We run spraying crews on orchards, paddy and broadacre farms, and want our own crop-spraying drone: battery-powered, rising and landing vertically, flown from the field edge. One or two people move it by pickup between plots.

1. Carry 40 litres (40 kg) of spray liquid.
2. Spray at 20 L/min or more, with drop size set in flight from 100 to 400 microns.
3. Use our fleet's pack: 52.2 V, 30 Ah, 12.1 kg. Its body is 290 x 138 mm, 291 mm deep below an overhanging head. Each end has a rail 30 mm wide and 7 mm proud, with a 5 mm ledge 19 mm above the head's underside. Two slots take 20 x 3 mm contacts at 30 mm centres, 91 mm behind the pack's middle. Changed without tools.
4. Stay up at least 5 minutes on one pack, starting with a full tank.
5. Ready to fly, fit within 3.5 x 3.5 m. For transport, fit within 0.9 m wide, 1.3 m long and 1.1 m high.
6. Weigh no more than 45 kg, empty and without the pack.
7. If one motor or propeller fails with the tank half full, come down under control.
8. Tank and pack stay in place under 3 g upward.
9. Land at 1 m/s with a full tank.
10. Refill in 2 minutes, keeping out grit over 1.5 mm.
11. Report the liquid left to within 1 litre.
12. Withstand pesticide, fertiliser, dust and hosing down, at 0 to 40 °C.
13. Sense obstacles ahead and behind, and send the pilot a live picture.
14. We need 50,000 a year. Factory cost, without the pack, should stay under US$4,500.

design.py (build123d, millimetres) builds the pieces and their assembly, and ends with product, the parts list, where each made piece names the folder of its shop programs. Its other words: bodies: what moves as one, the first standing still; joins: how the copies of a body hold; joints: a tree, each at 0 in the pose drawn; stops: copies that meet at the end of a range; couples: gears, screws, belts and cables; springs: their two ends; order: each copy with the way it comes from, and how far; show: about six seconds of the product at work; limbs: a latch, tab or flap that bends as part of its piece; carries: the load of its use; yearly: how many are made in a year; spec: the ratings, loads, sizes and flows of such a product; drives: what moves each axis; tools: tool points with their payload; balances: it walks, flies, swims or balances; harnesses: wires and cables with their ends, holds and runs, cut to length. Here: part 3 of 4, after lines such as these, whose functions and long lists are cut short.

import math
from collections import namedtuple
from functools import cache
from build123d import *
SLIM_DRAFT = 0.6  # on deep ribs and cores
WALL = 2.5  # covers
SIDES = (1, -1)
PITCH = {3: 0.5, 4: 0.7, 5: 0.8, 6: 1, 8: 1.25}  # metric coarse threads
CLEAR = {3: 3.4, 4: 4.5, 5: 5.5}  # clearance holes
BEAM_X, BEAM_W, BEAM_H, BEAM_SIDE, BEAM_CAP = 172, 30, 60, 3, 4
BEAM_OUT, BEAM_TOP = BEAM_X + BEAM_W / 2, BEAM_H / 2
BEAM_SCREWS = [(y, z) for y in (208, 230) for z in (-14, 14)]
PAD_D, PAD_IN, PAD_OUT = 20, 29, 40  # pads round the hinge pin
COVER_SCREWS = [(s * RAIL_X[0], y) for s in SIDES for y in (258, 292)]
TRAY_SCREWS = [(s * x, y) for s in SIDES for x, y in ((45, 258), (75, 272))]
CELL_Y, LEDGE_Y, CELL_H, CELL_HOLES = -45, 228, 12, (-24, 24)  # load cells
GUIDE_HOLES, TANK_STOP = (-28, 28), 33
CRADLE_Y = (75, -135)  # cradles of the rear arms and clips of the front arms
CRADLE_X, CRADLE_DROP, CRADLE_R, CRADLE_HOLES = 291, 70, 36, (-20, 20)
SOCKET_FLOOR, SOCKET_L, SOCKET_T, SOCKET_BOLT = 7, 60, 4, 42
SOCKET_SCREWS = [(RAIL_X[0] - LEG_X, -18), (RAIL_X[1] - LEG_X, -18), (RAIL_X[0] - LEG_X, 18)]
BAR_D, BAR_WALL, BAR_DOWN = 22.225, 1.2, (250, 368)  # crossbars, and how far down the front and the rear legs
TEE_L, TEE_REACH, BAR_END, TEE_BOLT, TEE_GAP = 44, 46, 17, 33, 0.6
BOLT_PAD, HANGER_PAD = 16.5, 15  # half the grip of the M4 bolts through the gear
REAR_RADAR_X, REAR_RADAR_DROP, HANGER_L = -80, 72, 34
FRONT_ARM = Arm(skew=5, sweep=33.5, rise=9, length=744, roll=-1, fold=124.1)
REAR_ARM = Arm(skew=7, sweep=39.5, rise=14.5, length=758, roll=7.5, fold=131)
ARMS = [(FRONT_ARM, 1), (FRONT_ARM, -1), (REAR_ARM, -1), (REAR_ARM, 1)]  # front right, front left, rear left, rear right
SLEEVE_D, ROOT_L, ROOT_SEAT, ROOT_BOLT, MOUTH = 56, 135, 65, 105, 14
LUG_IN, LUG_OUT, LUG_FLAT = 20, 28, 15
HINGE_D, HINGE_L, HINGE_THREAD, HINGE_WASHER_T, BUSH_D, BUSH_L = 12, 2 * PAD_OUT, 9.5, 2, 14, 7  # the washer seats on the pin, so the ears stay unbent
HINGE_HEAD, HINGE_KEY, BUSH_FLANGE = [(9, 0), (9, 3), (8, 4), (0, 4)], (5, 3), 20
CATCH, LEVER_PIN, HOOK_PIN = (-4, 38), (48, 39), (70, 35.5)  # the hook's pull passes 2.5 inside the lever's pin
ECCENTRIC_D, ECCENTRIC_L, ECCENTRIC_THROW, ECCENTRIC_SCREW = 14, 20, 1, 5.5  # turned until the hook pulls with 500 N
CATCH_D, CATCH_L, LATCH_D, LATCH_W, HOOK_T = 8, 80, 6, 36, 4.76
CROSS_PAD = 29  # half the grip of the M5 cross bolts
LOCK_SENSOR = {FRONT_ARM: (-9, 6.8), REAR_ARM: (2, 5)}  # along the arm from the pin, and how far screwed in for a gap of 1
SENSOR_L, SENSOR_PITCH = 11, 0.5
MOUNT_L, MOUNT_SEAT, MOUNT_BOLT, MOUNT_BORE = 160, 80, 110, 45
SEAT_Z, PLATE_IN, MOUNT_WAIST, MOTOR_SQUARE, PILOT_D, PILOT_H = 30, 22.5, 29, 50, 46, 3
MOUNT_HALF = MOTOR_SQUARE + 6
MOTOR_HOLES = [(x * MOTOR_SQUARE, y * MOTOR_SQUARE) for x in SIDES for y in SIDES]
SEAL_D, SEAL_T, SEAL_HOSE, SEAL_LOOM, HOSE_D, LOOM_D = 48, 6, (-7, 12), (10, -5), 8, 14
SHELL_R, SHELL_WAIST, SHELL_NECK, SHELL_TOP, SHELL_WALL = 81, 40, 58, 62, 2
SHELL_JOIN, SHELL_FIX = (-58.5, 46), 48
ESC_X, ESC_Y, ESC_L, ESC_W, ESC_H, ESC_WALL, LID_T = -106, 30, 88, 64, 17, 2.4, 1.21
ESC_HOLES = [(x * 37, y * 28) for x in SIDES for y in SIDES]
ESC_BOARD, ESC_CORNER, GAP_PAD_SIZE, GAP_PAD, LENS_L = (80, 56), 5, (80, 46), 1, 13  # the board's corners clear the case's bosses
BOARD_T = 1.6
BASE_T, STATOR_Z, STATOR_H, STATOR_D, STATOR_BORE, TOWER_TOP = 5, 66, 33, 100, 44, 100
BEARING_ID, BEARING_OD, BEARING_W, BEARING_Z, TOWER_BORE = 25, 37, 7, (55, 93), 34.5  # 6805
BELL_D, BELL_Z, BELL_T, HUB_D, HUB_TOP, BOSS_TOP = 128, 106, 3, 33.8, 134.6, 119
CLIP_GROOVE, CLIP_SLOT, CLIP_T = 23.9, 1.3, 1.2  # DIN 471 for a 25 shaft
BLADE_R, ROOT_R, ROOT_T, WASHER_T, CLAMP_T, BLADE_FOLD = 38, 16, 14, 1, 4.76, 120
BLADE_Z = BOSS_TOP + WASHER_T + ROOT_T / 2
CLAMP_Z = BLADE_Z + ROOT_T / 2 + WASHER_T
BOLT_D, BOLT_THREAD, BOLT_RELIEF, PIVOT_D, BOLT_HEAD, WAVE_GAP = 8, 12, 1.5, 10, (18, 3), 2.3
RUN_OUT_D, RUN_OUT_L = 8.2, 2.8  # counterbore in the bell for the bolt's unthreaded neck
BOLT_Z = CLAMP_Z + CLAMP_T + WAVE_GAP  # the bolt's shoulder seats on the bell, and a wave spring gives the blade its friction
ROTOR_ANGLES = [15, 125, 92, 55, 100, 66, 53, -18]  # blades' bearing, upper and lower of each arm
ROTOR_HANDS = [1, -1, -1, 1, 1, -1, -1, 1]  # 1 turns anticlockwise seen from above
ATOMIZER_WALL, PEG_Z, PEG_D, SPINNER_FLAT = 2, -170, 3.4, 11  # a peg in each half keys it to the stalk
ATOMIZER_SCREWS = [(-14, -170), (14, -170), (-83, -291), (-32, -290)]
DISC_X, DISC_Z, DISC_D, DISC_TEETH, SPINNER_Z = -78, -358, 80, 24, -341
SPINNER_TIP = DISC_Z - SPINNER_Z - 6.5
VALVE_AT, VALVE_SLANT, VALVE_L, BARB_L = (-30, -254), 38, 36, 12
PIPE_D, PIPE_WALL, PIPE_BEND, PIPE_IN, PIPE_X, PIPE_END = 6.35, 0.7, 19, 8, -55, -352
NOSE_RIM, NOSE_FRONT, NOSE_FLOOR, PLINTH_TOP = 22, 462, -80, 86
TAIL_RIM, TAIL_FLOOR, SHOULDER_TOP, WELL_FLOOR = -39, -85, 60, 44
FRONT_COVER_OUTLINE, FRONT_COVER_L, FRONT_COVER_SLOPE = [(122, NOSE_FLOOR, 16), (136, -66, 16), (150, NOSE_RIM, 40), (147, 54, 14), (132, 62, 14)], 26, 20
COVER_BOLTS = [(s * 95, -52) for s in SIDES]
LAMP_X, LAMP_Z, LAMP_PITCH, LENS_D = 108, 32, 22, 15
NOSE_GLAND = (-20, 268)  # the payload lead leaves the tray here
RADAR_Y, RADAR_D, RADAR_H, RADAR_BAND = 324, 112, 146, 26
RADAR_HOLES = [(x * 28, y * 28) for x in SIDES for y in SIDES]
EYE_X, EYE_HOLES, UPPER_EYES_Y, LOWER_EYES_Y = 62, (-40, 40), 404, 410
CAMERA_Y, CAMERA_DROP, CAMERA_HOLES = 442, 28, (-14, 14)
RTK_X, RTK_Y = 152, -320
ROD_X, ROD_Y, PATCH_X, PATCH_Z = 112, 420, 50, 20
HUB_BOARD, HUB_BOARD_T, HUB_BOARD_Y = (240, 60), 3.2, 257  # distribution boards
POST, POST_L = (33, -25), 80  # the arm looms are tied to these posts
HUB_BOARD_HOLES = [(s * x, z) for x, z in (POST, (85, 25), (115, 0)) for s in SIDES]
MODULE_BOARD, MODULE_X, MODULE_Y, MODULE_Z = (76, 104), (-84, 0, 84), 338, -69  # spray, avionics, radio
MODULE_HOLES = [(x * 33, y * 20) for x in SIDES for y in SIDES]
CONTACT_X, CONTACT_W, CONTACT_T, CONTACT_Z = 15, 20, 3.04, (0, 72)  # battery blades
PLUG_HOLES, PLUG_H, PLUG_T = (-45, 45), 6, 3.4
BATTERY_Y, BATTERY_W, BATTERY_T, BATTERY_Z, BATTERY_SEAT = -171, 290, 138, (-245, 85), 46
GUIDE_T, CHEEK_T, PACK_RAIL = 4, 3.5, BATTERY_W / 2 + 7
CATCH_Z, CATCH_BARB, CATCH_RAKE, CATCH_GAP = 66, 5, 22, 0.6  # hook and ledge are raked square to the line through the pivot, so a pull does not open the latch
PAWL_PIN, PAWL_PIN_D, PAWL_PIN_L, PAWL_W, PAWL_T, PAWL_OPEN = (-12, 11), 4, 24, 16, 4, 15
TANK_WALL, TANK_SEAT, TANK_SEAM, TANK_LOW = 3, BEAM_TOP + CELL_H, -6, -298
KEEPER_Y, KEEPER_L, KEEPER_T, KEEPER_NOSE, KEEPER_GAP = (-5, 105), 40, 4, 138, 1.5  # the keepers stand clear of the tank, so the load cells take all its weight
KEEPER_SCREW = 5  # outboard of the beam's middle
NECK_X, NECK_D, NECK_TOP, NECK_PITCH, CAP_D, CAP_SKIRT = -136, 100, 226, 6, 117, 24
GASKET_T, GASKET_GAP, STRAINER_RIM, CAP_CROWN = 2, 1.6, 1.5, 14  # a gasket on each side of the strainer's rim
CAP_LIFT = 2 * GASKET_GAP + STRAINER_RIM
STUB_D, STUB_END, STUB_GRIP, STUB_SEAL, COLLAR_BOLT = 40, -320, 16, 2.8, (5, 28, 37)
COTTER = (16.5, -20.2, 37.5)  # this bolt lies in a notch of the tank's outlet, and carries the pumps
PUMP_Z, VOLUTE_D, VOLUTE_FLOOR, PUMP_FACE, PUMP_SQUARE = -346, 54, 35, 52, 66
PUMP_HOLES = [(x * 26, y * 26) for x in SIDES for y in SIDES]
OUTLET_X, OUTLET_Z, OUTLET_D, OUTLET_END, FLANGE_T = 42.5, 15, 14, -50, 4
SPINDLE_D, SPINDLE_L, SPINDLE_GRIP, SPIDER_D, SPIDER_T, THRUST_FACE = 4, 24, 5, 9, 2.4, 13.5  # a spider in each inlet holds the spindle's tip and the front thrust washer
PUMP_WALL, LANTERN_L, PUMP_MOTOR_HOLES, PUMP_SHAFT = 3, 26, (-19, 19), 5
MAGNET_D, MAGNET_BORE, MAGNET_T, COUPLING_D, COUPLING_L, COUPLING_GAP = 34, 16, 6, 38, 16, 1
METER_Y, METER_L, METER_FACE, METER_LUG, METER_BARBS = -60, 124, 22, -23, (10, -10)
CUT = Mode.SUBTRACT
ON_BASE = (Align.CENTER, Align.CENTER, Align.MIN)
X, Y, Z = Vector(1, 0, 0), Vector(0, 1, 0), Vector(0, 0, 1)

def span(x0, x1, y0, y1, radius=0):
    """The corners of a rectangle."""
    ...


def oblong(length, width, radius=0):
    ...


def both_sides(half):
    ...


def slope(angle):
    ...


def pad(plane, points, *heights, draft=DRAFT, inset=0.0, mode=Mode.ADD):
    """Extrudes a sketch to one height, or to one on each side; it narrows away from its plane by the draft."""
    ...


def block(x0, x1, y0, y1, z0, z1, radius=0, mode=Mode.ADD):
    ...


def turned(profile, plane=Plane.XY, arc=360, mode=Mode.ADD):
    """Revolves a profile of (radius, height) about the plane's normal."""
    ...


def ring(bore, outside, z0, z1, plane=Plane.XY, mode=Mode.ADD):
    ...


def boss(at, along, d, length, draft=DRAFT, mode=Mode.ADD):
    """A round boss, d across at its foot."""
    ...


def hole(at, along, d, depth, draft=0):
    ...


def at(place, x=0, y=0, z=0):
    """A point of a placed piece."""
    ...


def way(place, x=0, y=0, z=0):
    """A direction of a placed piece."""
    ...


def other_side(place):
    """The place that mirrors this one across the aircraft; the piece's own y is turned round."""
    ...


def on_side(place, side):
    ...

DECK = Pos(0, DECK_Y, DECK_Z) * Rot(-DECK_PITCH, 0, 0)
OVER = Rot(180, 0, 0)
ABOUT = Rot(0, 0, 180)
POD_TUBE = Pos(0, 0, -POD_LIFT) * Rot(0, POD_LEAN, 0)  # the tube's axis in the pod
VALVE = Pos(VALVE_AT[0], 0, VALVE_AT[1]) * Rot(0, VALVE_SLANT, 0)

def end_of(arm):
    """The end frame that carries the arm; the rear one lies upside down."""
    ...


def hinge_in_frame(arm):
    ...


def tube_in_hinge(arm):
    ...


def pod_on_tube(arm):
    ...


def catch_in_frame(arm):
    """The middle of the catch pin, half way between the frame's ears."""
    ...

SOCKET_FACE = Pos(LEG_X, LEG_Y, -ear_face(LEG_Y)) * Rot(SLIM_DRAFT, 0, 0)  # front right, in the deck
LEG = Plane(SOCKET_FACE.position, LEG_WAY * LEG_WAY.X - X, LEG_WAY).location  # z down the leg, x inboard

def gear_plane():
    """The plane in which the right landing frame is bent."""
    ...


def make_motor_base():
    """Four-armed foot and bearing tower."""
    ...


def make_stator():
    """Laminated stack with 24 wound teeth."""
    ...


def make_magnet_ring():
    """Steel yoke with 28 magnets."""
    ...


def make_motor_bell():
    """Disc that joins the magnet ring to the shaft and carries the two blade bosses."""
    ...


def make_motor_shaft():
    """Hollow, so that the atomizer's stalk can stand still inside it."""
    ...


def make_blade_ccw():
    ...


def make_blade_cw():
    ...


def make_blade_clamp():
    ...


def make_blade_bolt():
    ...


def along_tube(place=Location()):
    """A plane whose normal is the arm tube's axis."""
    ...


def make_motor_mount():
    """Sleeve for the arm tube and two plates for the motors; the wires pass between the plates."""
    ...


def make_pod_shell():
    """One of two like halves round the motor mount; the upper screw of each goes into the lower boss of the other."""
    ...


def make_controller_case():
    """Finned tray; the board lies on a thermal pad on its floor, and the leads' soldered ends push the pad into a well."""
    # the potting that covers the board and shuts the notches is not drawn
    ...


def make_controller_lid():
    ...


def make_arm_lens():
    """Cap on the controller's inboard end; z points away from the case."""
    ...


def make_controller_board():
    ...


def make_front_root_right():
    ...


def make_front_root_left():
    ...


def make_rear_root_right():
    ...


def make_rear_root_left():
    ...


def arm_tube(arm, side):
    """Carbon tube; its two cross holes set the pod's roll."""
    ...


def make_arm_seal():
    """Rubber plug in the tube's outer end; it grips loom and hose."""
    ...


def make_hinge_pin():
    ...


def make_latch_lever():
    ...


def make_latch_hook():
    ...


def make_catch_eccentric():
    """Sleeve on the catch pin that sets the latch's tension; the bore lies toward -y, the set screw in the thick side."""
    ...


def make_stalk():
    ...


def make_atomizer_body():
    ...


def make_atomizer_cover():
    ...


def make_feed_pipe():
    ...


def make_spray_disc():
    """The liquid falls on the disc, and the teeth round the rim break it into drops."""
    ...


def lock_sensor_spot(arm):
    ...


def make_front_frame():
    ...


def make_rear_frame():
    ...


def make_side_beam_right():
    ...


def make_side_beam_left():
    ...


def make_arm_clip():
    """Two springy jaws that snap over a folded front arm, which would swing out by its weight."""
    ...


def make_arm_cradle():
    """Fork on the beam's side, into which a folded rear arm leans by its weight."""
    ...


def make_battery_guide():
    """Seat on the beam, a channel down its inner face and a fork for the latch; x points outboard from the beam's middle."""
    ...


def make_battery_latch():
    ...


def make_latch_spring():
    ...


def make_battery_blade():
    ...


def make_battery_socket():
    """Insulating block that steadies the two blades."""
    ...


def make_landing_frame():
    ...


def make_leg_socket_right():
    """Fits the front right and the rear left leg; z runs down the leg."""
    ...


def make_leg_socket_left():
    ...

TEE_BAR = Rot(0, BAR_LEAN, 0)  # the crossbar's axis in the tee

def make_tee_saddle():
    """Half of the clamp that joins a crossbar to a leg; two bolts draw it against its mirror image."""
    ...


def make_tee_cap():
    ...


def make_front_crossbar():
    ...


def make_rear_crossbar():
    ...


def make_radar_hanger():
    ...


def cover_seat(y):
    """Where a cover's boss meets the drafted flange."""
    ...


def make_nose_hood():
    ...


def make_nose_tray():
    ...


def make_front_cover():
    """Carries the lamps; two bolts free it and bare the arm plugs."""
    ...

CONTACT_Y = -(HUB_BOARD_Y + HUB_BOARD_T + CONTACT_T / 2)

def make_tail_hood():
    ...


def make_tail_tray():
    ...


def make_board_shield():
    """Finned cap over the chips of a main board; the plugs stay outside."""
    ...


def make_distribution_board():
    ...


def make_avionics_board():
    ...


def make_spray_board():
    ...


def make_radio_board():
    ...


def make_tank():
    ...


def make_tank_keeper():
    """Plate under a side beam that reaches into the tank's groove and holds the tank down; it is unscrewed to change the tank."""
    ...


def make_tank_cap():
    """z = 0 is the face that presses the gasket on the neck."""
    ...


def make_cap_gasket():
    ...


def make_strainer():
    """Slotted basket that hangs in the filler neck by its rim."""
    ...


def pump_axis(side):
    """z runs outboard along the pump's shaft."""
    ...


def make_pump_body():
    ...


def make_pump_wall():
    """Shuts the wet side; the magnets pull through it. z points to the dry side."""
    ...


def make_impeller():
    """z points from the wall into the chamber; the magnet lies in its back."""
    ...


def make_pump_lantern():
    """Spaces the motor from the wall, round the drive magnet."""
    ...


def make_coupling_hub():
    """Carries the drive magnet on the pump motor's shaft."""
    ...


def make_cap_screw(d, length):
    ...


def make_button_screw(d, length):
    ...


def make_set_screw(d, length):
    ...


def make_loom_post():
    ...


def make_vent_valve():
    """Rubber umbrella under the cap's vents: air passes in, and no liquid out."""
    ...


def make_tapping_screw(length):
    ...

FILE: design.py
def make_nut(d, thin=False):
    flats, body, high = ({5: (8, 2.7, 2.7), 8: (13, 4, 4)} if thin else {3: (5.5, 2.4, 4), 4: (7, 3.2, 5), 5: (8, 4.7, 6.2)})[d]  # ISO 4035, ISO 10511
    with BuildPart() as nut:
        with BuildSketch():
            RegularPolygon(flats / 2, 6, major_radius=False)
        extrude(amount=body)
        Cylinder(0.45 * flats, high, align=ON_BASE)
        Hole(d / 2)
    return nut.part


def make_dowel(d, length):
    with BuildPart() as pin:
        Cylinder(d / 2, length, align=ON_BASE)
        chamfer(pin.edges().filter_by(GeomType.CIRCLE), d / 10)
    return pin.part


def make_wave_spring():
    return make_plain_ring(11, 16, 0, WAVE_GAP)


def make_plain_ring(bore, outside, low, high):
    """Bearing rings, washers, ring magnets and inserts."""
    with BuildPart() as part:
        ring(bore, outside, low, high)
    return part.part


def make_o_ring(bore, cord):
    with BuildPart() as part:
        Torus((bore + cord) / 2, cord / 2)
    return part.part


def make_circlip():
    inner = CLIP_GROOVE / 2
    with BuildPart() as clip:
        with BuildSketch():
            with Locations((0, 0.6)):
                Circle(inner + 2.4)
            with Locations((0, -inner - 1.5)):
                Rectangle(12.2, 5)
            Circle(inner, mode=CUT)
            Rectangle(4.2, 2 * inner, align=(Align.CENTER, Align.MAX), mode=CUT)
            with Locations((-4.1, -13.7), (4.1, -13.7)):
                Circle(1, mode=CUT)  # for the pliers
        extrude(amount=CLIP_T)
    return clip.part


def make_grommet():
    with BuildPart() as grommet:
        turned([(3.3, -2), (13, -2, 1), (13, 0), (11, 0), (11, WALL), (13, WALL), (13, WALL + 2, 1), (3.3, WALL + 2)])
    return grommet.part


def make_gap_pad():
    with BuildPart() as sheet:
        pad(Plane.XY, oblong(*GAP_PAD_SIZE), -GAP_PAD, draft=0)
    return sheet.part


def make_hinge_bush():
    with BuildPart() as bush:
        turned([(HINGE_D / 2, 1 - BUSH_L), (BUSH_D / 2 - 0.3, 1 - BUSH_L), (BUSH_D / 2, 1.8 - BUSH_L), (BUSH_D / 2, 0), (BUSH_FLANGE / 2, 0), (BUSH_FLANGE / 2, 1), (HINGE_D / 2, 1)])
    return bush.part


# ---------------------------------------------------------------- bought units
def make_battery():
    """Ribbed pack with a carrying handle; its head overhangs the tail and takes the two blades."""
    low, high = BATTERY_Z
    half, deep, blades = BATTERY_W / 2, BATTERY_T / 2, CONTACT_Y - BATTERY_Y
    wall, ledge = PACK_RAIL - CATCH_BARB, CATCH_Z - CATCH_GAP
    recess = [(PACK_RAIL, BATTERY_SEAT), (PACK_RAIL + 5, BATTERY_SEAT), (PACK_RAIL + 5, high), (wall, high), (wall, ledge), (PACK_RAIL, ledge + CATCH_BARB * slope(CATCH_RAKE))]
    with BuildPart() as pack:
        with BuildSketch(Plane.XY.offset(low)):
            RectangleRounded(BATTERY_W, BATTERY_T, 10)
            with GridLocations(18, BATTERY_T, 14, 2):
                Rectangle(8, 6, mode=CUT)  # cooling flutes
            with GridLocations(BATTERY_W, 76, 2, 2):
                Rectangle(6, 20, mode=CUT)
            Rectangle(2 * PACK_RAIL, 30)  # guide rails
        extrude(amount=BATTERY_SEAT - low)
        block(-half, half, -deep, deep, low, low + 22, 10)
        with BuildPart() as head:
            pad(Plane.XY.offset(BATTERY_SEAT), oblong(BATTERY_W + 20, BATTERY_T, 14), high - BATTERY_SEAT, draft=4)
            chamfer(head.edges().group_by(Axis.Z)[-1], 8)
        pad(Plane.XY.offset(WELL_FLOOR + PLUG_H), span(-80, 80, -124, -50, 14), high - WELL_FLOOR - PLUG_H - 3, draft=4)
        pad(Plane.XZ, both_sides([(128, high - 4), (90, high + 30, 40)]), -13, 13, draft=0)  # handle
        pad(Plane.XZ, both_sides([(100, high), (82, high + 18, 20)]), -13, 13, draft=0, mode=CUT)
        block(-40, 40, -58, -32, high - 1, high, 4, mode=CUT)  # charge lamps
        boss((26, -45, high - 1), Z, 14, 2)  # power button
        for side in SIDES:
            pad(Plane.XZ, [(side * x, z) for x, z in recess], -10, 10, draft=0, mode=CUT)  # way and ledge for the latch
            slot = Plane.XY.shift_origin((side * CONTACT_X, blades, 0)).offset(WELL_FLOOR)
            pad(slot, oblong(CONTACT_W + 7, CONTACT_T + 7), PLUG_H + 9, draft=0, mode=CUT)
            pad(slot, oblong(CONTACT_W + 1, CONTACT_T), CONTACT_Z[1] - WELL_FLOOR + 1, draft=0, mode=CUT)
    return pack.part


def make_radar_base():
    with BuildPart() as base:
        turned([(0, 0), (RADAR_D / 2 - 2, 0), (RADAR_D / 2, 2), (RADAR_D / 2, RADAR_BAND), (0, RADAR_BAND)])
        for x, y in RADAR_HOLES:
            hole((x, y, 0), Z, 4, 10)
        ring(8, 12, 0, 10, mode=CUT)  # M12 socket
    return base.part


def make_radome():
    with BuildPart() as dome:
        turned([(0, RADAR_BAND), (RADAR_D / 2, RADAR_BAND), (RADAR_D / 2 - 3, RADAR_H, 7), (0, RADAR_H)])
    return dome.part


def make_vision_bar():
    """Two cameras in one housing; they look along y. Tapped holes in its top and its front."""
    with BuildPart() as bar:
        pad(Plane.XZ, oblong(2 * EYE_X + 18, 18, 8), -10, 10, draft=0)
        for side in SIDES:
            turned([(0, 10), (LENS_D / 2, 10), (LENS_D / 2, 22), (LENS_D / 2 - 1.5, 22), (3, 20), (0, 21)], Plane((side * EYE_X, 0, 0), z_dir=Y))
        for x in EYE_HOLES:
            hole((x, 0, 9), -Z, 3, 7)
            hole((x, 10, 0), -Y, 3, 7)
    return bar.part


def make_camera_yoke():
    """Hangs from z = 0; the tilt motor is in its right cheek."""
    with BuildPart() as yoke:
        block(-30, 30, -14, 14, -8, 0, 4)
        for side, thick in ((1, 12), (-1, 5)):
            pad(Plane.YZ.offset(side * 18), both_sides([(12, -4), (12, -CAMERA_DROP - 12, 11)]), side * thick, draft=0)
        hole((-21, 0, -CAMERA_DROP), X, 6.1, 42)
        for x in CAMERA_HOLES:
            hole((x, 0, 0), -Z, 3, 7)
    return yoke.part


def make_camera_head():
    with BuildPart() as head:
        pad(Plane.YZ, oblong(28, 28, 10), -17.5, 17.5, draft=0)
        boss((-20.9, 0, 0), X, 6, 41.8, draft=0)
        turned([(0, 10), (8, 10), (8, 17.5), (6.5, 17.5), (4, 16), (0, 17)], Plane((0, 0, 0), z_dir=Y))
    return head.part


def make_head_lamp():
    """Two lamps on one heat sink; they shine along y, through the cover."""
    with BuildPart() as lamp:
        pad(Plane.XZ, oblong(LAMP_PITCH + 20, 20, 9), 14, draft=0)
        for side in SIDES:
            turned([(0, 0), (LENS_D / 2, 0), (LENS_D / 2, 4, 2), (0, 5)], Plane((side * LAMP_PITCH / 2, 0, 0), z_dir=Y))
        hole((0, 0, 0), -Y, 3, 7)
    return lamp.part


def make_satellite_antenna():
    with BuildPart() as antenna:
        turned([(0, -9), (4, -9), (4, 0), (16, 0), (13, 12), (13, 24), (17, 27), (17, 44, 5), (0, 44)])
    return antenna.part


def make_rod_antenna():
    with BuildPart() as antenna:
        turned([(0, -9), (4, -9), (4, 0), (8, 0), (8, 14), (5.5, 20), (4.5, 105, 4), (0, 105)])
    return antenna.part


def make_patch_antenna():
    with BuildPart() as antenna:
        block(-22, 22, -9, 9, 0, 1, 2)
    return antenna.part


def make_lock_sensor():
    """M5 proximity switch; its face is at the top, its lead leaves the head sideways."""
    with BuildPart() as sensor:
        turned([(0, -8), (4.5, -8), (4.5, 0), (2.5, 0), (2.5, SENSOR_L), (0, SENSOR_L)])
    return sensor.part

def make_load_cell():
    """A bridge, screwed down at both ends, with its load plate in the middle."""
    with BuildPart() as cell:
        pad(Plane.XZ, both_sides([(17, 1), (17, 0), (30, 0), (30, 5), (18, 5), (15, CELL_H - 2)]), -9, 9, draft=0)
        block(-18, 18, -12, 12, CELL_H - 2, CELL_H)
        with Locations(*[(x, 0) for x in CELL_HOLES]):
            Hole(CLEAR[4] / 2)
    return cell.part


def make_flowmeter():
    """Two channels; each takes a pump's outlet and feeds two barbs."""
    with BuildPart() as meter:
        pad(Plane.YZ, oblong(2 * METER_FACE, 34, 8), -METER_L / 2, METER_L / 2, draft=0)
        block(-7, 7, METER_FACE - 3, METER_FACE, METER_LUG - 6, 0)  # mounting lug
        hole((0, METER_FACE, METER_LUG), -Y, CLEAR[3], 3)
        for side in SIDES:
            hole((side * OUTLET_X, METER_FACE, 0), -Y, OUTLET_D - 0.86, METER_FACE + METER_Y - OUTLET_END, SLIM_DRAFT)
            hole((side * OUTLET_X, METER_FACE, 0), -Y, 9, 36)
            for y in METER_BARBS:
                boss((side * METER_L / 2, y, 0), X * side, 7, BARB_L)
                hole((side * OUTLET_X, y, 0), X * side, 5, 40)
    return meter.part


def make_level_sensor():
    with BuildPart() as sensor:
        turned([(0, -16), (4, -12), (6, -12), (6, 0), (9, 0), (9, 14, 2), (0, 14)])
    return sensor.part


def make_pump_motor():
    """Its front face is z = 0, its shaft points to -z."""
    with BuildPart() as motor:
        turned([(PUMP_SHAFT / 2 + 0.05, -2), (8, -2), (8, 0), (25, 0), (25, 40), (28, 41), (28, 68, 5), (0, 68), (0, 38), (15.2, 38), (15.2, 5), (PUMP_SHAFT / 2 + 0.05, 5)])
        for x in PUMP_MOTOR_HOLES:
            hole((x, 0, 0), Z, 3, 7)
    return motor.part


def make_pump_rotor():
    tip = COUPLING_GAP + MAGNET_T + 1 - LANTERN_L
    with BuildPart() as rotor:
        turned([(0, tip), (PUMP_SHAFT / 2, tip), (PUMP_SHAFT / 2, 5.1), (15, 5.1), (15, 37.9), (0, 37.9)])
    return rotor.part


def make_atomizer_motor():
    """Sealed can with a flatted groove for the housing's saddle; the shaft points to -z."""
    with BuildPart() as motor:
        turned([(2.05, -2), (8, -2), (8, 0.4), (14, 0.4), (14, 24.7), (12.5, 24.7), (12.5, 27.3), (14, 27.3), (14, 38, 2), (0, 38), (0, 24), (8.2, 24), (8.2, 4), (2.05, 4)])
        for side in SIDES:
            block(-14, 14, side * SPINNER_FLAT, side * 14, 24.7, 27.3, mode=CUT)
    return motor.part


def make_atomizer_rotor():
    """A nut on the flatted M4 end draws the disc against the collar."""
    tip, collar = SPINNER_TIP, DISC_Z + 12 - SPINNER_Z
    with BuildPart() as rotor:
        turned([(0, tip), (2, tip), (2, collar), (4, collar), (4, -2.5), (2, -2.5), (2, 4.1), (8, 4.1), (8, 23.9), (0, 23.9)])
        block(1.5, 3, -2, 2, tip, collar, mode=CUT)
    return rotor.part


def make_spray_valve():
    """In-line solenoid valve: barb at +z, socket for the feed pipe at -z, two grooves for the saddles."""
    end = VALVE_L / 2
    with BuildPart() as valve:
        turned([(PIPE_D / 2 - 0.025, -end), (13, -end, 2), (13, end, 2), (3.5, end), (3.3, end + BARB_L), (2.4, end + BARB_L), (2.4, PIPE_IN - end), (PIPE_D / 2 - 0.025, PIPE_IN - end)])
        for z in (-10, 10):
            ring(22, 28, z - 1.05, z + 1.05, mode=CUT)
    return valve.part


# ---------------------------------------------------------------- where the copies stand
def each(parents, *children):
    return [parent * child for parent in parents for child in children]


def facing(spot, normal):
    """The place of a screw or nut that bears on a face there."""
    return Plane(Vector(spot), z_dir=Vector(normal)).location


def rotor_turn(m):
    """How far rotor m stands turned from its arm, about its own motor's axis."""
    arm = way(PODS[m // 2], x=1)
    return round(ROTOR_ANGLES[m] - math.degrees(math.atan2(arm.Y, arm.X))) * (-1 if m % 2 else 1)


HERE = Location()
ENDS = [DECK, DECK * OVER]
HINGES = [on_side(end_of(arm) * hinge_in_frame(arm), side) for arm, side in ARMS]
PINS = [hinge * (OVER if arm is REAR_ARM else HERE) for hinge, (arm, _) in zip(HINGES, ARMS)]
TUBES = [on_side(end_of(arm) * hinge_in_frame(arm) * tube_in_hinge(arm), side) for arm, side in ARMS]
LATCHES = [tube * (HERE if side > 0 else OVER) for tube, (_, side) in zip(TUBES, ARMS)]
CATCHES = [on_side(end_of(arm) * catch_in_frame(arm), side) for arm, side in ARMS]
ECCENTRICS = each(LATCHES, Pos(CATCH[0], CATCH[1] + ECCENTRIC_THROW))
PODS = [on_side(end_of(arm) * hinge_in_frame(arm) * tube_in_hinge(arm) * pod_on_tube(arm), side) for arm, side in ARMS]
MOTORS = each(PODS, HERE, OVER)
ROTORS = [motor * Rot(0, 0, rotor_turn(m)) for m, motor in enumerate(MOTORS)]
PIVOTS = each(ROTORS, Pos(BLADE_R, 0), ABOUT * Pos(BLADE_R, 0))
BLADES = [pivot * Pos(0, 0, BLADE_Z) * (OVER if b // 2 % 2 else HERE) for b, pivot in enumerate(PIVOTS)]
LIDS = each(PODS, *(POD_TUBE * turn * Pos(ESC_X, ESC_Y) * Rot(-90, 0, 0) for turn in (HERE, OVER)))
CASES = each(LIDS, Pos(0, 0, LID_T))
SEALS = each(PODS, along_tube(POD_TUBE * Pos(-MOUNT_SEAT - SEAL_T, 0)).location)
CROSS_BOLTS = [place for tube, pod in zip(TUBES, PODS) for place in (tube * Pos(ROOT_BOLT, 0) * (HERE if way(tube, z=1).Z > 0 else OVER), pod * POD_TUBE * Pos(-MOUNT_BOLT, 0))]
LEGS = each([DECK], LEG, other_side(LEG), ABOUT * LEG, ABOUT * other_side(LEG))
SOCKET_FACES = each([DECK, DECK * ABOUT], *(on_side(SOCKET_FACE * Pos(x, y, -SOCKET_T) * OVER, side) for side in SIDES for x, y in SOCKET_SCREWS))
TEES = [leg * Pos(0, 0, BAR_DOWN[k // 2]) for k, leg in enumerate(LEGS)]
BARS = [Plane((0, tee.position.Y, tee.position.Z), X, way(tee, y=1)).location for tee in TEES[::2]]
HANGER = Plane(at(BARS[1], REAR_RADAR_X), way(BARS[1], z=-math.copysign(1, way(BARS[1], z=1).Y)), -X).location * Pos(0, -REAR_RADAR_DROP)
GEAR_BOLTS = each(LEGS, Pos(0, 0, SOCKET_BOLT)) + each(TEES, HERE, TEE_BAR * Pos(TEE_BOLT, 0)) + [HANGER * Pos(0, REAR_RADAR_DROP, HANGER_L - 12) * Rot(0, 0, 90)]
GEAR_PADS = [BOLT_PAD] * (len(GEAR_BOLTS) - 1) + [HANGER_PAD]
CRADLES = [on_side(DECK * Pos(0, y), side) for y in CRADLE_Y for side in SIDES]
GUIDES = [on_side(DECK * Pos(BEAM_X, BATTERY_Y, BEAM_TOP), side) for side in SIDES]
PAWL_PINS = each(GUIDES, facing((PAWL_PIN[0], 0, PAWL_PIN[1]), Y))
LATCH_SPRINGS = each(GUIDES, Pos(0, 0, GUIDE_T))
CELLS = each([DECK], *(Pos(side * BEAM_X, CELL_Y, BEAM_TOP) * Rot(0, 0, 90 * side) for side in SIDES), Pos(0, LEDGE_Y, BEAM_TOP))
KEEPERS = [on_side(DECK * Pos(BEAM_X, y, -BEAM_TOP), side) for y in KEEPER_Y for side in SIDES]
HUB_BOARDS = each(ENDS, Pos(0, HUB_BOARD_Y) * Rot(-90, 0, 0))
MODULES = [DECK * Pos(x, MODULE_Y, MODULE_Z) for x in MODULE_X]
RADARS = [DECK * Pos(0, RADAR_Y, PLINTH_TOP), HANGER * OVER]
TRAY, COVER = DECK * Pos(0, 0, NOSE_FLOOR), DECK * Pos(0, NOSE_FRONT + FRONT_COVER_L - WALL)
CAMERA = TRAY * Pos(0, CAMERA_Y)
NECK = DECK * Pos(NECK_X, TANK_SEAM, NECK_TOP)
PUMP_BODY = DECK * Pos(0, TANK_SEAM, PUMP_Z)
PUMPS = [PUMP_BODY * pump_axis(side).offset(PUMP_FACE).location for side in SIDES]
IMPELLERS, COUPLINGS = each(PUMPS, Pos(0, 0, -1.1) * OVER), each(PUMPS, Pos(0, 0, PUMP_WALL + COUPLING_GAP))
PUMP_MOTORS = each(PUMPS, Pos(0, 0, PUMP_WALL + LANTERN_L))
COLLAR, COTTER_HEAD = (PUMP_BODY * facing(spot, X) for spot in (COLLAR_BOLT, COTTER))
METER = PUMP_BODY * Pos(0, METER_Y, OUTLET_Z)
SPINNERS = each(PODS, Pos(DISC_X, 0, SPINNER_Z))
DISCS = each(PODS, Pos(DISC_X, 0, DISC_Z))
ESC_BOARDS = each(CASES, Pos(0, 0, ESC_H - ESC_WALL - GAP_PAD) * OVER)
LENSES = each(CASES, Pos(-ESC_L / 2, 0) * Rot(0, 1.5 - 90, 0))
SENSOR_SEATS = [DECK * Pos(side * x, y * (1 if arm is FRONT_ARM else -1), -cover_seat(y)) for arm, side in ARMS for x, y in [lock_sensor_spot(arm)]]
LOCK_SENSORS = [seat * Pos(0, 0, LOCK_SENSOR[arm][1] - SENSOR_L) for seat, (arm, _) in zip(SENSOR_SEATS, ARMS)]
VISION_BARS = [DECK * Pos(0, UPPER_EYES_Y, PLINTH_TOP - WALL - 9), TRAY * Pos(0, LOWER_EYES_Y, WALL + 10) * Rot(-90, 0, 0)]
LAMPS = [COVER * Pos(side * LAMP_X, 0, LAMP_Z) for side in SIDES]
PATCHES = [COVER * Pos(side * PATCH_X, 0, PATCH_Z) * Rot(90, 0, 0) for side in SIDES]
ANTENNAS = [DECK * Pos(side * RTK_X, RTK_Y, SHOULDER_TOP) for side in SIDES] + [TRAY * Pos(side * ROD_X, ROD_Y) * OVER for side in SIDES]
SENSOR_SCREWS = ([DECK * Pos(x, UPPER_EYES_Y, PLINTH_TOP) for x in EYE_HOLES] + [TRAY * Pos(x, LOWER_EYES_Y) * OVER for x in EYE_HOLES]
                 + [CAMERA * Pos(x, 0, WALL) for x in CAMERA_HOLES] + each(LAMPS, facing((0, WALL, 0), Y)))
GROMMET = TRAY * Pos(*NOSE_GLAND)
LEVEL_SENSOR = PUMP_BODY * facing((0, 24, 0), Y)


def copies(piece, places):
    return [place * piece for place in places]


if __name__ == "__main__":
    assembly = Compound(children=[
        *copies(make_front_frame(), ENDS[:1]),  # Front frame
        *copies(make_rear_frame(), ENDS[1:]),  # Rear frame
        *copies(make_side_beam_right(), [DECK * Pos(BEAM_X, 0)]),  # Side beam right
        *copies(make_side_beam_left(), [DECK * Pos(-BEAM_X, 0)]),  # Side beam left
        *copies(make_button_screw(5, 8), each(ENDS, *(facing((s * BEAM_OUT, y, z), X * s) for s in SIDES for y, z in BEAM_SCREWS))),  # Beam screw
        *copies(make_landing_frame(), [gear_plane().location, other_side(gear_plane().location) * OVER]),  # Landing frame
        *copies(make_leg_socket_right(), LEGS[::2]),  # Leg socket right
        *copies(make_leg_socket_left(), LEGS[1::2]),  # Leg socket left
        *copies(make_tee_saddle(), TEES),  # Tee saddle
        *copies(make_tee_cap(), TEES),  # Tee cap
        *copies(make_front_crossbar(), BARS[:1]),  # Front crossbar
        *copies(make_rear_crossbar(), BARS[1:]),  # Rear crossbar
        *copies(make_radar_hanger(), [HANGER]),  # Radar hanger
        *copies(make_cap_screw(4, 40), [bolt * facing(Y * land, Y) for bolt, land in zip(GEAR_BOLTS, GEAR_PADS)]),  # Gear bolt
        *copies(make_nut(4), [bolt * facing(-Y * land, -Y) for bolt, land in zip(GEAR_BOLTS, GEAR_PADS)]),  # Gear nut
        *copies(make_cap_screw(4, 12), SOCKET_FACES),  # Socket screw
        *copies(make_arm_cradle(), CRADLES[:2]),  # Arm cradle
        *copies(make_arm_clip(), CRADLES[2:]),  # Arm clip
        *copies(make_button_screw(3, 8), each(CRADLES, *(facing((BEAM_OUT + 4, 0, z), X) for z in CRADLE_HOLES))),  # Cradle screw
        *copies(make_battery_guide(), GUIDES),  # Battery guide
        *copies(make_button_screw(4, 8), each(GUIDES, *(Pos(0, y, GUIDE_T) for y in GUIDE_HOLES))),  # Guide screw
        *copies(make_battery_latch(), GUIDES),  # Battery latch
        *copies(make_dowel(PAWL_PIN_D, PAWL_PIN_L), each(PAWL_PINS, Pos(0, 0, -PAWL_PIN_L / 2))),  # Battery latch pin
        *copies(make_latch_spring(), LATCH_SPRINGS),  # Latch spring
        *copies(make_load_cell(), CELLS),  # Load cell
        *copies(make_button_screw(4, 10), each(CELLS, *(Pos(x, 0, 5) for x in CELL_HOLES))),  # Cell screw
        *copies(make_distribution_board(), HUB_BOARDS),  # Distribution board
        *copies(make_cap_screw(3, 10), each(HUB_BOARDS, *(Pos(x, -z, HUB_BOARD_T) for x, z in HUB_BOARD_HOLES[2:]))),  # Board screw
        *copies(make_loom_post(), [HUB_BOARDS[a // 2] * Pos(s * POST[0], -POST[1], HUB_BOARD_T) for a, (_, s) in enumerate(ARMS)]),  # Loom post
        *copies(make_battery_blade(), each(HUB_BOARDS[1:], *(Pos(s * CONTACT_X, 0, HUB_BOARD_T) for s in SIDES))),  # Battery blade
        *copies(make_front_root_right(), [TUBES[0]]),  # Front root right
        *copies(make_front_root_left(), [TUBES[1]]),  # Front root left
        *copies(make_rear_root_left(), [TUBES[2]]),  # Rear root left
        *copies(make_rear_root_right(), [TUBES[3]]),  # Rear root right
        *copies(arm_tube(*ARMS[0]), [TUBES[0]]),  # Front tube right
        *copies(arm_tube(*ARMS[1]), [TUBES[1]]),  # Front tube left
        *copies(arm_tube(*ARMS[2]), [TUBES[2]]),  # Rear tube left
        *copies(arm_tube(*ARMS[3]), [TUBES[3]]),  # Rear tube right
        *copies(make_hinge_bush(), each(PINS, Pos(0, 0, LUG_OUT), OVER * Pos(0, 0, LUG_OUT))),  # Hinge bush
        *copies(make_hinge_pin(), each(PINS, Pos(0, 0, PAD_OUT))),  # Hinge pin
        *copies(make_plain_ring(5.3, 15, 0, HINGE_WASHER_T), each(PINS, OVER * Pos(0, 0, PAD_OUT))),  # Hinge washer
        *copies(make_button_screw(5, 10), each(PINS, OVER * Pos(0, 0, PAD_OUT + HINGE_WASHER_T))),  # Hinge screw
        *copies(make_dowel(CATCH_D, CATCH_L), each(CATCHES, Pos(0, 0, -CATCH_L / 2))),  # Catch pin
        *copies(make_catch_eccentric(), ECCENTRICS),  # Catch eccentric
        *copies(make_set_screw(4, 4), each(ECCENTRICS, facing((0, ECCENTRIC_D / 2, ECCENTRIC_SCREW), Y))),  # Eccentric screw
        *copies(make_latch_lever(), LATCHES),  # Latch lever
        *copies(make_latch_hook(), each(LATCHES, Pos(0, 0, -HOOK_T / 2))),  # Latch hook
        *copies(make_dowel(LATCH_D, LATCH_W - 1), each(LATCHES, *(Pos(*pin, (1 - LATCH_W) / 2) for pin in (LEVER_PIN, HOOK_PIN)))),  # Latch pin
        *copies(make_lock_sensor(), LOCK_SENSORS),  # Lock sensor
        *copies(make_nut(5, thin=True), each(SENSOR_SEATS, OVER)),  # Sensor nut
        *copies(make_motor_mount(), PODS),  # Motor mount
        *copies(make_arm_seal(), SEALS),  # Arm seal
        *copies(make_cap_screw(5, 65), each(CROSS_BOLTS, Pos(0, 0, CROSS_PAD))),  # Cross bolt
        *copies(make_nut(5), each(CROSS_BOLTS, OVER * Pos(0, 0, CROSS_PAD))),  # Cross nut
        *copies(make_motor_base(), MOTORS),  # Motor base
        *copies(make_cap_screw(4, 12), each(MOTORS, *(Pos(x, y, SEAT_Z + BASE_T) for x, y in MOTOR_HOLES))),  # Motor screw
        *copies(make_stator(), MOTORS),  # Stator
        *copies(make_magnet_ring(), ROTORS),  # Magnet ring
        *copies(make_plain_ring(29.2, BEARING_OD, 0, BEARING_W), each(MOTORS, *(Pos(0, 0, z) for z in BEARING_Z))),  # Bearing outer
        *copies(make_plain_ring(BEARING_ID, 28.8, 0, BEARING_W), each(ROTORS, *(Pos(0, 0, z) for z in BEARING_Z))),  # Bearing inner
        *copies(make_motor_bell(), ROTORS),  # Motor bell
        *copies(make_motor_shaft(), ROTORS),  # Motor shaft
        *copies(make_circlip(), each(ROTORS, Pos(0, 0, BEARING_Z[0] - CLIP_T))),  # Shaft circlip
        *copies(make_blade_ccw(), [blade for b, blade in enumerate(BLADES) if ROTOR_HANDS[b // 2] == 1]),  # Blade ccw
        *copies(make_blade_cw(), [blade for b, blade in enumerate(BLADES) if ROTOR_HANDS[b // 2] == -1]),  # Blade cw
        *copies(make_plain_ring(10.5, 28, 0, WASHER_T), each(PIVOTS, Pos(0, 0, BOSS_TOP), Pos(0, 0, CLAMP_Z - WASHER_T))),  # Blade washer
        *copies(make_blade_clamp(), each(ROTORS, Pos(0, 0, CLAMP_Z))),  # Blade clamp
        *copies(make_wave_spring(), each(PIVOTS, Pos(0, 0, CLAMP_Z + CLAMP_T))),  # Wave spring
        *copies(make_blade_bolt(), each(PIVOTS, Pos(0, 0, BOLT_Z))),  # Blade bolt
        *copies(make_controller_case(), CASES),  # Controller case
        *copies(make_controller_lid(), LIDS),  # Controller lid
        *copies(make_controller_board(), ESC_BOARDS),  # Controller board
        *copies(make_gap_pad(), ESC_BOARDS),  # Thermal pad
        *copies(make_cap_screw(3, 25), each(CASES, *(Pos(x, y, ESC_H) for x, y in ESC_HOLES))),  # Controller screw
        *copies(make_arm_lens(), LENSES[:4]),  # Red lens
        *copies(make_arm_lens(), LENSES[4:]),  # Green lens
        *copies(make_pod_shell(), MOTORS),  # Pod shell
        *copies(make_tapping_screw(13), each(MOTORS, facing((SHELL_JOIN[0], 3, SHELL_JOIN[1]), Y))),  # Shell screw
        *copies(make_cap_screw(3, 8), each(MOTORS, facing((SHELL_FIX, MOUNT_HALF + SHELL_WALL, 0), Y))),  # Shell bolt
        *copies(make_stalk(), PODS),  # Stalk
        *copies(make_atomizer_body(), PODS),  # Atomizer body
        *copies(make_atomizer_cover(), PODS),  # Atomizer cover
        *copies(make_tapping_screw(13), each(PODS, *(facing((x, 4, z), Y) for x, z in ATOMIZER_SCREWS))),  # Atomizer screw
        *copies(make_spray_valve(), each(PODS, VALVE)),  # Spray valve
        *copies(make_feed_pipe(), PODS),  # Feed pipe
        *copies(make_atomizer_motor(), SPINNERS),  # Atomizer motor
        *copies(make_atomizer_rotor(), SPINNERS),  # Atomizer rotor
        *copies(make_spray_disc(), DISCS),  # Spray disc
        *copies(make_nut(4), each(DISCS, OVER)),  # Disc nut
        *copies(make_nose_hood(), [DECK]),  # Nose hood
        *copies(make_nose_tray(), [DECK]),  # Nose tray
        *copies(make_front_cover(), [DECK]),  # Front cover
        *copies(make_tail_hood(), [DECK]),  # Tail hood
        *copies(make_tail_tray(), [DECK]),  # Tail tray
        *copies(make_button_screw(4, 10), each([DECK, DECK * ABOUT], *(Pos(x, y, cover_seat(y) + WALL) for x, y in COVER_SCREWS))),  # Hood screw
        *copies(make_button_screw(3, 8), each([DECK, DECK * ABOUT], *(Pos(x, y, -cover_seat(y) - WALL) * OVER for x, y in TRAY_SCREWS))),  # Tray screw
        *copies(make_plain_ring(4, 5, -6, 0), [DECK * facing((x, NOSE_FRONT - 0.1, z), Y) for x, z in COVER_BOLTS]),  # Cover insert
        *copies(make_grommet(), [GROMMET]),  # Cable grommet
        *copies(make_cap_screw(4, 10), [DECK * facing((x, NOSE_FRONT + WALL, z), Y) for x, z in COVER_BOLTS]),  # Cover bolt
        *copies(make_spray_board(), [MODULES[0]]),  # Spray board
        *copies(make_avionics_board(), [MODULES[1]]),  # Avionics board
        *copies(make_radio_board(), [MODULES[2]]),  # Radio board
        *copies(make_board_shield(), each(MODULES, Pos(0, 0, BOARD_T))),  # Board shield
        *copies(make_tapping_screw(13), each(MODULES, *(Pos(x, y, BOARD_T + 3) for x, y in MODULE_HOLES))),  # Shield screw
        *copies(make_radar_base(), RADARS),  # Radar base
        *copies(make_radome(), RADARS),  # Radome
        *copies(make_button_screw(4, 10), [radar * Pos(x, y, -wall) * OVER for radar, wall in zip(RADARS, (WALL, 4)) for x, y in RADAR_HOLES]),  # Radar screw
        *copies(make_vision_bar(), VISION_BARS),  # Vision bar
        *copies(make_camera_yoke(), [CAMERA]),  # Camera yoke
        *copies(make_camera_head(), [CAMERA * Pos(0, 0, -CAMERA_DROP)]),  # Camera head
        *copies(make_head_lamp(), LAMPS),  # Head lamp
        *copies(make_button_screw(3, 8), SENSOR_SCREWS),  # Sensor screw
        *copies(make_satellite_antenna(), ANTENNAS[:2]),  # Satellite antenna
        *copies(make_rod_antenna(), ANTENNAS[2:]),  # Rod antenna
        *copies(make_nut(8, thin=True), each(ANTENNAS, Pos(0, 0, -WALL) * OVER)),  # Antenna nut
        *copies(make_patch_antenna(), PATCHES),  # Patch antenna
        *copies(make_battery_socket(), [DECK * Pos(0, CONTACT_Y, WELL_FLOOR)]),  # Battery socket
        *copies(make_tapping_screw(9.5), [DECK * Pos(x, CONTACT_Y, WELL_FLOOR + PLUG_T) for x in PLUG_HOLES]),  # Plug screw
        *copies(make_battery(), [DECK * Pos(0, BATTERY_Y)]),  # Battery
        *copies(make_tank(), [DECK]),  # Tank
        *copies(make_tank_keeper(), KEEPERS),  # Tank keeper
        *copies(make_button_screw(4, 8), each(KEEPERS, Pos(KEEPER_SCREW, 0, -KEEPER_T) * OVER)),  # Keeper screw
        *copies(make_strainer(), [NECK * Pos(0, 0, GASKET_GAP)]),  # Strainer
        *copies(make_cap_gasket(), [NECK * Pos(0, 0, z + (GASKET_GAP - GASKET_T) / 2) for z in (CAP_LIFT - GASKET_GAP, 0)]),  # Cap gasket
        *copies(make_tank_cap(), [NECK * Pos(0, 0, CAP_LIFT)]),  # Tank cap
        *copies(make_vent_valve(), [NECK * Pos(0, 0, CAP_LIFT + CAP_CROWN)]),  # Vent valve
        *copies(make_pump_body(), [PUMP_BODY]),  # Pump body
        *copies(make_o_ring(33, 3.5), [DECK * Pos(0, TANK_SEAM, STUB_END - STUB_SEAL / 2)]),  # Outlet seal
        *copies(make_o_ring(58, 2), each(PUMPS, Pos(0, 0, -0.78))),  # Pump seal
        *copies(make_pump_wall(), PUMPS),  # Pump wall
        *copies(make_dowel(SPINDLE_D, SPINDLE_L), each(PUMPS, Pos(0, 0, SPINDLE_GRIP - SPINDLE_L))),  # Pump spindle
        *copies(make_plain_ring(4.3, 9, -1, 0), PUMPS + each(PUMPS, Pos(0, 0, 1 - THRUST_FACE))),  # Thrust washer
        *copies(make_impeller(), IMPELLERS),  # Impeller
        *copies(make_coupling_hub(), COUPLINGS),  # Coupling hub
        *copies(make_plain_ring(MAGNET_BORE, MAGNET_D, 0, MAGNET_T), IMPELLERS + COUPLINGS),  # Coupling magnet
        *copies(make_pump_lantern(), each(PUMPS, Pos(0, 0, PUMP_WALL))),  # Pump lantern
        *copies(make_cap_screw(3, 16), each(PUMPS, *(Pos(x, y, PUMP_WALL + 3) for x, y in PUMP_HOLES)) + [COLLAR]),  # Pump screw
        *copies(make_nut(3), each(PUMPS, *(Pos(x, y, -FLANGE_T) * OVER for x, y in PUMP_HOLES)) + [other_side(COLLAR), other_side(COTTER_HEAD)]),  # Pump nut
        *copies(make_cap_screw(3, 40), [COTTER_HEAD]),  # Cotter bolt
        *copies(make_pump_motor(), PUMP_MOTORS),  # Pump motor
        *copies(make_pump_rotor(), PUMP_MOTORS),  # Pump rotor
        *copies(make_cap_screw(3, 8), each(PUMP_MOTORS, *(Pos(x, 0, -3) * OVER for x in PUMP_MOTOR_HOLES))),  # Lantern screw
        *copies(make_flowmeter(), [METER]),  # Flowmeter
        *copies(make_tapping_screw(13), [METER * facing((0, METER_FACE - 3, METER_LUG), -Y)]),  # Meter screw
        *copies(make_level_sensor(), [LEVEL_SENSOR]),  # Level sensor
    ])


# ---------------------------------------------------------------- pieces
DIE_CAST, WROUGHT, BOLT_STEEL, COVER_PLASTIC = "aluminium A380", "aluminium 6061-T6", "bolt steel 23MnB4", "PC-ABS"
NYLON = "PA6-GF30"
BLACK, BLACK_PAINT, GREY = "black plastic", "black paint", "#9aa1a8 plastic"
LIFT_MOTOR = "frameless brushless outrunner motor 10033, 48 KV, 52 V 4000 W"
DISC_MOTOR = "sealed brushless motor 28 x 38 with driver, 52 V 60 W"
PUMP_MOTOR = "brushless motor 50 x 68 with driver, 52 V 150 W"
RADAR = "phased-array radar 12 V 12 W"
PILOT_CAMERA = "pilot camera on a tilt gimbal motor, 12 V 3 W"


def made(folder, material, finish, **more):
    return {"folder": folder, "material": material, "finish": finish, **more}

def unit(name, material, finish, grams, **more):
    return {"bought": name, "material": material, "finish": finish, "grams": grams, **more}


def thread(d, start, end, pitch=None, male=False):
    return {"male": male, "d": d, "pitch": pitch or PITCH[d], "from": start, "to": end}


# Machine screws and bolts without a lock nut carry a thread-locking patch
PIECES = {
    "Front frame": made("front_frame", DIE_CAST, BLACK_PAINT),
    "Rear frame": made("rear_frame", DIE_CAST, BLACK_PAINT),
    "Side beam right": made("side_beam_right", WROUGHT, BLACK_PAINT),
    "Side beam left": made("side_beam_left", WROUGHT, BLACK_PAINT),
    "Beam screw": {"bought": "ISO7380 M5x8", "finish": "stainless steel"},
    "Landing frame": made("landing_frame", WROUGHT, BLACK_PAINT),
    "Leg socket right": made("leg_socket_right", NYLON, BLACK),
    "Leg socket left": made("leg_socket_left", NYLON, BLACK),
    "Tee saddle": made("tee_saddle", NYLON, BLACK),
    "Tee cap": made("tee_cap", NYLON, BLACK),
    "Front crossbar": made("front_crossbar", WROUGHT, BLACK_PAINT),
    "Rear crossbar": made("rear_crossbar", WROUGHT, BLACK_PAINT),
    "Radar hanger": made("radar_hanger", NYLON, BLACK),
    "Gear bolt": {"bought": "ISO4762 M4x40", "finish": "stainless steel"},
    "Gear nut": {"bought": "ISO10511 M4", "finish": "stainless steel"},
    "Socket screw": {"bought": "ISO4762 M4x12", "finish": "stainless steel"},
    "Arm cradle": made("arm_cradle", NYLON, BLACK),
    "Arm clip": made("arm_clip", NYLON, BLACK),
    "Cradle screw": {"bought": "ISO7380 M3x8", "finish": "stainless steel"},
    "Battery guide": made("battery_guide", NYLON, BLACK),
    "Guide screw": {"bought": "ISO7380 M4x8", "finish": "stainless steel"},
    "Battery latch": made("battery_latch", DIE_CAST, BLACK_PAINT),
    "Battery latch pin": {"bought": "ISO2338 4x24", "finish": "stainless steel"},
    "Latch spring": made("latch_spring", "stainless steel 304", "stainless steel"),
    "Load cell": unit("bridge load cell 50 kg with load plate, 3.3 V, IP67", "aluminium", "aluminium", 25),
    "Cell screw": {"bought": "ISO7380 M4x10", "finish": "stainless steel"},
    "Distribution board": made("distribution_board", "FR4", "green"),
    "Board screw": {"bought": "ISO4762 M3x10", "finish": "stainless steel"},
    "Loom post": unit("hexagon standoff M3 x 80, male end", "stainless steel", "stainless steel", 17, threads=[thread(3, (0, 0, 0), (0, 0, -8), male=True)]),
    "Battery blade": made("battery_blade", "copper", "silver"),
    "Front root right": made("front_root_right", DIE_CAST, BLACK_PAINT),
    "Front root left": made("front_root_left", DIE_CAST, BLACK_PAINT),
    "Rear root left": made("rear_root_left", DIE_CAST, BLACK_PAINT),
    "Rear root right": made("rear_root_right", DIE_CAST, BLACK_PAINT),
    "Front tube right": unit("roll-wrapped carbon fibre tube 50 x 46, cut to length and cross-drilled", "carbon fibre", "#26282b plastic", 280),
    "Front tube left": unit("roll-wrapped carbon fibre tube 50 x 46, cut to length and cross-drilled", "carbon fibre", "#26282b plastic", 280),
    "Rear tube left": unit("roll-wrapped carbon fibre tube 50 x 46, cut to length and cross-drilled", "carbon fibre", "#26282b plastic", 287),
    "Rear tube right": unit("roll-wrapped carbon fibre tube 50 x 46, cut to length and cross-drilled", "carbon fibre", "#26282b plastic", 287),
    "Hinge bush": unit("flanged plain bush 12 x 14 x 7, flange 20, bronze-backed PTFE", "bronze", "bronze", 3.8),
    "Hinge pin": made("hinge_pin", BOLT_STEEL, "zinc steel"),
    "Hinge washer": unit("thick washer DIN 7349 M5, 5.3 x 15 x 2", "stainless steel", "stainless steel", 2.4),
    "Hinge screw": {"bought": "ISO7380 M5x10", "finish": "stainless steel"},
    "Catch pin": unit("hardened dowel pin ISO 8734 8 m6 x 80", "hardened stainless steel 420", "stainless steel", 31),
    "Catch eccentric": made("catch_eccentric", "stainless steel 303", "stainless steel"),
    "Eccentric screw": {"bought": "ISO4026 M4x4", "finish": "stainless steel"},
    "Latch lever": made("latch_lever", DIE_CAST, BLACK_PAINT),
    "Latch hook": made("latch_hook", "stainless steel 420", "stainless steel"),
    "Latch pin": unit("hardened dowel pin ISO 8734 6 m6 x 35", "hardened stainless steel 420", "stainless steel", 7.6),
    "Lock sensor": unit("inductive proximity sensor M5 x 0.5, 12 V, 1.5 mm on all metals, side lead", "stainless steel", "black plastic", 5, threads=[thread(5, (0, 0, 0), (0, 0, SENSOR_L), SENSOR_PITCH, True)]),
    "Sensor nut": unit("thin nut M5 x 0.5", "stainless steel", "stainless steel", 0.8, threads=[thread(5, (0, 0, 0), (0, 0, 2.7), SENSOR_PITCH)]),
    "Motor mount": made("motor_mount", DIE_CAST, BLACK_PAINT),
    "Arm seal": made("arm_seal", "rubber EPDM", "black rubber"),
    "Cross bolt": {"bought": "ISO4762 M5x65", "finish": "stainless steel"},
    "Cross nut": {"bought": "ISO7040 M5", "finish": "stainless steel"},
    "Motor base": made("motor_base", DIE_CAST, BLACK_PAINT),
    "Motor screw": {"bought": "ISO4762 M4x12", "finish": "stainless steel"},
    "Stator": unit(LIFT_MOTOR, "electrical steel", "copper", 950),
    "Magnet ring": unit(LIFT_MOTOR, "steel", BLACK_PAINT, 370),
    "Bearing outer": {"bought": "BEARING 6805"},
    "Bearing inner": {"bought": "BEARING 6805"},
    "Motor bell": made("motor_bell", DIE_CAST, BLACK_PAINT, threads=[thread(BOLT_D, (s * BLADE_R, 0, BOSS_TOP - RUN_OUT_L), (s * BLADE_R, 0, BELL_Z)) for s in SIDES]),
    "Motor shaft": made("motor_shaft", "stainless steel 303", "stainless steel"),
    "Shaft circlip": unit("shaft circlip DIN 471 25 x 1.2, groove 23.9 x 1.3", "spring steel", "blackened spring steel", 1.8, flexible=True),
    "Blade ccw": made("blade_ccw", NYLON, "white plastic"),
    "Blade cw": made("blade_cw", NYLON, "white plastic"),
    "Blade washer": unit("ptfe washer M10, 10.5 x 28 x 1", "ptfe", "white plastic", 1.2),
    "Blade clamp": made("blade_clamp", WROUGHT, BLACK_PAINT),
    "Wave spring": unit("crest-to-crest wave spring 11 x 16, 5.4 free, 80 N at 2.3", "stainless steel", "stainless steel", 0.9),
    "Blade bolt": made("blade_bolt", BOLT_STEEL, "zinc steel", threads=[thread(BOLT_D, (0, 0, BOSS_TOP - BOLT_Z - BOLT_RELIEF), (0, 0, BOSS_TOP - BOLT_Z - BOLT_THREAD), male=True)]),
    "Controller case": made("controller_case", DIE_CAST, BLACK_PAINT),
    "Controller lid": made("controller_lid", "aluminium 5052-H32", "aluminium"),
    "Controller board": made("controller_board", "FR4", "green"),
    "Thermal pad": unit("self-adhesive insulating thermal pad 80 x 46 x 1", "silicone", "grey rubber", 8),
    "Controller screw": {"bought": "ISO4762 M3x25", "finish": "stainless steel"},
    "Red lens": made("arm_lens", "PC", "#e8241c plastic"),
    "Green lens": made("arm_lens", "PC", "#22d860 plastic"),
    "Pod shell": made("pod_shell", NYLON, BLACK),
    "Shell screw": {"bought": "TAPPING 2.9x13", "finish": "stainless steel"},
    "Shell bolt": {"bought": "ISO4762 M3x8", "finish": "stainless steel"},
    "Stalk": made("stalk", WROUGHT, BLACK_PAINT),
    "Atomizer body": made("atomizer_body", NYLON, BLACK),
    "Atomizer cover": made("atomizer_cover", NYLON, BLACK),
    "Atomizer screw": {"bought": "TAPPING 2.9x13", "finish": "stainless steel"},
    "Spray valve": unit("in-line solenoid valve 12 V 3 W, closed at rest, FKM seals, hose nut in, 1/4 inch push-in out", "PPS", "black plastic", 55),
    "Feed pipe": made("feed_pipe", "stainless steel 316", "stainless steel"),
    "Atomizer motor": unit(DISC_MOTOR, "aluminium", BLACK_PAINT, 55),
    "Atomizer rotor": unit(DISC_MOTOR, "stainless steel", "stainless steel", 30, threads=[thread(4, (0, 0, SPINNER_TIP + 9), (0, 0, SPINNER_TIP), male=True)]),
    "Spray disc": made("spray_disc", "acetal (POM)", BLACK),
    "Disc nut": {"bought": "ISO10511 M4", "finish": "stainless steel"},
    "Nose hood": made("nose_hood", COVER_PLASTIC, GREY),
    "Nose tray": made("nose_tray", COVER_PLASTIC, GREY),
    "Front cover": made("front_cover", COVER_PLASTIC, GREY),
    "Tail hood": made("tail_hood", COVER_PLASTIC, GREY),
    "Tail tray": made("tail_tray", COVER_PLASTIC, GREY),
    "Hood screw": {"bought": "ISO7380 M4x10", "finish": "stainless steel"},
    "Tray screw": {"bought": "ISO7380 M3x8", "finish": "stainless steel"},
    "Cover insert": {"bought": "INSERT M4x6"},
    "Cable grommet": unit("slit cable grommet for a 22 hole, bore 6.6", "rubber EPDM", "black rubber", 3),
    "Cover bolt": {"bought": "ISO4762 M4x10", "finish": "stainless steel"},
    "Spray board": made("spray_board", "FR4", "green"),
    "Avionics board": made("avionics_board", "FR4", "green"),
    "Radio board": made("radio_board", "FR4", "green"),
    "Board shield": made("board_shield", DIE_CAST, BLACK_PAINT),
    "Shield screw": {"bought": "TAPPING 2.9x13", "finish": "stainless steel"},
    "Radar base": unit(RADAR, "aluminium", "#3a3d40 paint", 330, threads=[thread(4, (x, y, 0), (x, y, 10)) for x, y in RADAR_HOLES]),
    "Radome": unit(RADAR, "PC", GREY, 170),
    "Radar screw": {"bought": "ISO7380 M4x10", "finish": "stainless steel"},
    "Vision bar": unit("binocular vision camera 12 V 2 W", "aluminium", "black paint", 70, threads=[thread(3, (x, *a), (x, *b)) for x in EYE_HOLES for a, b in (((0, 9), (0, 2)), ((10, 0), (3, 0)))]),
    "Camera yoke": unit(PILOT_CAMERA, "aluminium", BLACK_PAINT, 45, threads=[thread(3, (x, 0, 0), (x, 0, -7)) for x in CAMERA_HOLES]),
    "Camera head": unit(PILOT_CAMERA, "aluminium", BLACK_PAINT, 30),
    "Head lamp": unit("twin LED spotlight 12 V 5 W", "aluminium", "aluminium", 25, threads=[thread(3, (0, 0, 0), (0, -7, 0))]),
    "Sensor screw": {"bought": "ISO7380 M3x8", "finish": "stainless steel"},
    "Satellite antenna": unit("active RTK satellite antenna, 3 to 5 V through its coax, M8 stud", "PC", "#9aa1a8 plastic", 35, threads=[thread(8, (0, 0, 0), (0, 0, -9), male=True)]),
    "Rod antenna": unit("rod antenna 2.4 and 5.8 GHz, M8 stud", "PC", "black plastic", 15, threads=[thread(8, (0, 0, 0), (0, 0, -9), male=True)]),
    "Antenna nut": {"bought": "ISO4035 M8", "finish": "stainless steel"},
    "Patch antenna": unit("self-adhesive patch antenna 2.4 and 5.8 GHz", "FR4", "black plastic", 2),
    "Battery socket": made("battery_socket", "PBT-GF30 V0", BLACK),
    "Plug screw": {"bought": "TAPPING 2.9x9.5", "finish": "stainless steel"},
    "Battery": unit("flight battery pack 14S 52.2 V 30 Ah with BMS protection, thermistor, fuse and power button", "aluminium", "#4a4e55 paint", 12100),
    "Tank": made("tank", "HDPE", "#e6e6e8 plastic"),
    "Tank keeper": made("tank_keeper", WROUGHT, BLACK_PAINT),
    "Keeper screw": {"bought": "ISO7380 M4x8", "finish": "stainless steel"},
    "Strainer": made("strainer", "PP", BLACK),
    "Cap gasket": made("cap_gasket", "rubber FKM", "black rubber"),
    "Tank cap": made("tank_cap", "PP", BLACK),
    "Vent valve": unit("umbrella check valve 20 mm for a 3 mm seat", "rubber FKM", "black rubber", 0.7),
    "Pump body": made("pump_body", "PP-GF30", BLACK),
    "Outlet seal": {"bought": "ORING 33x3.5", "material": "rubber FKM"},
    "Pump seal": {"bought": "ORING 58x2", "material": "rubber FKM"},
    "Pump wall": made("pump_wall", "PP-GF30", BLACK),
    "Pump spindle": unit("half-length grooved pin ISO 8745 4 x 24", "stainless steel 316", "stainless steel", 1.6),
    "Thrust washer": unit("ceramic washer 4.3 x 9 x 1", "alumina ceramic", "white plastic", 0.2),
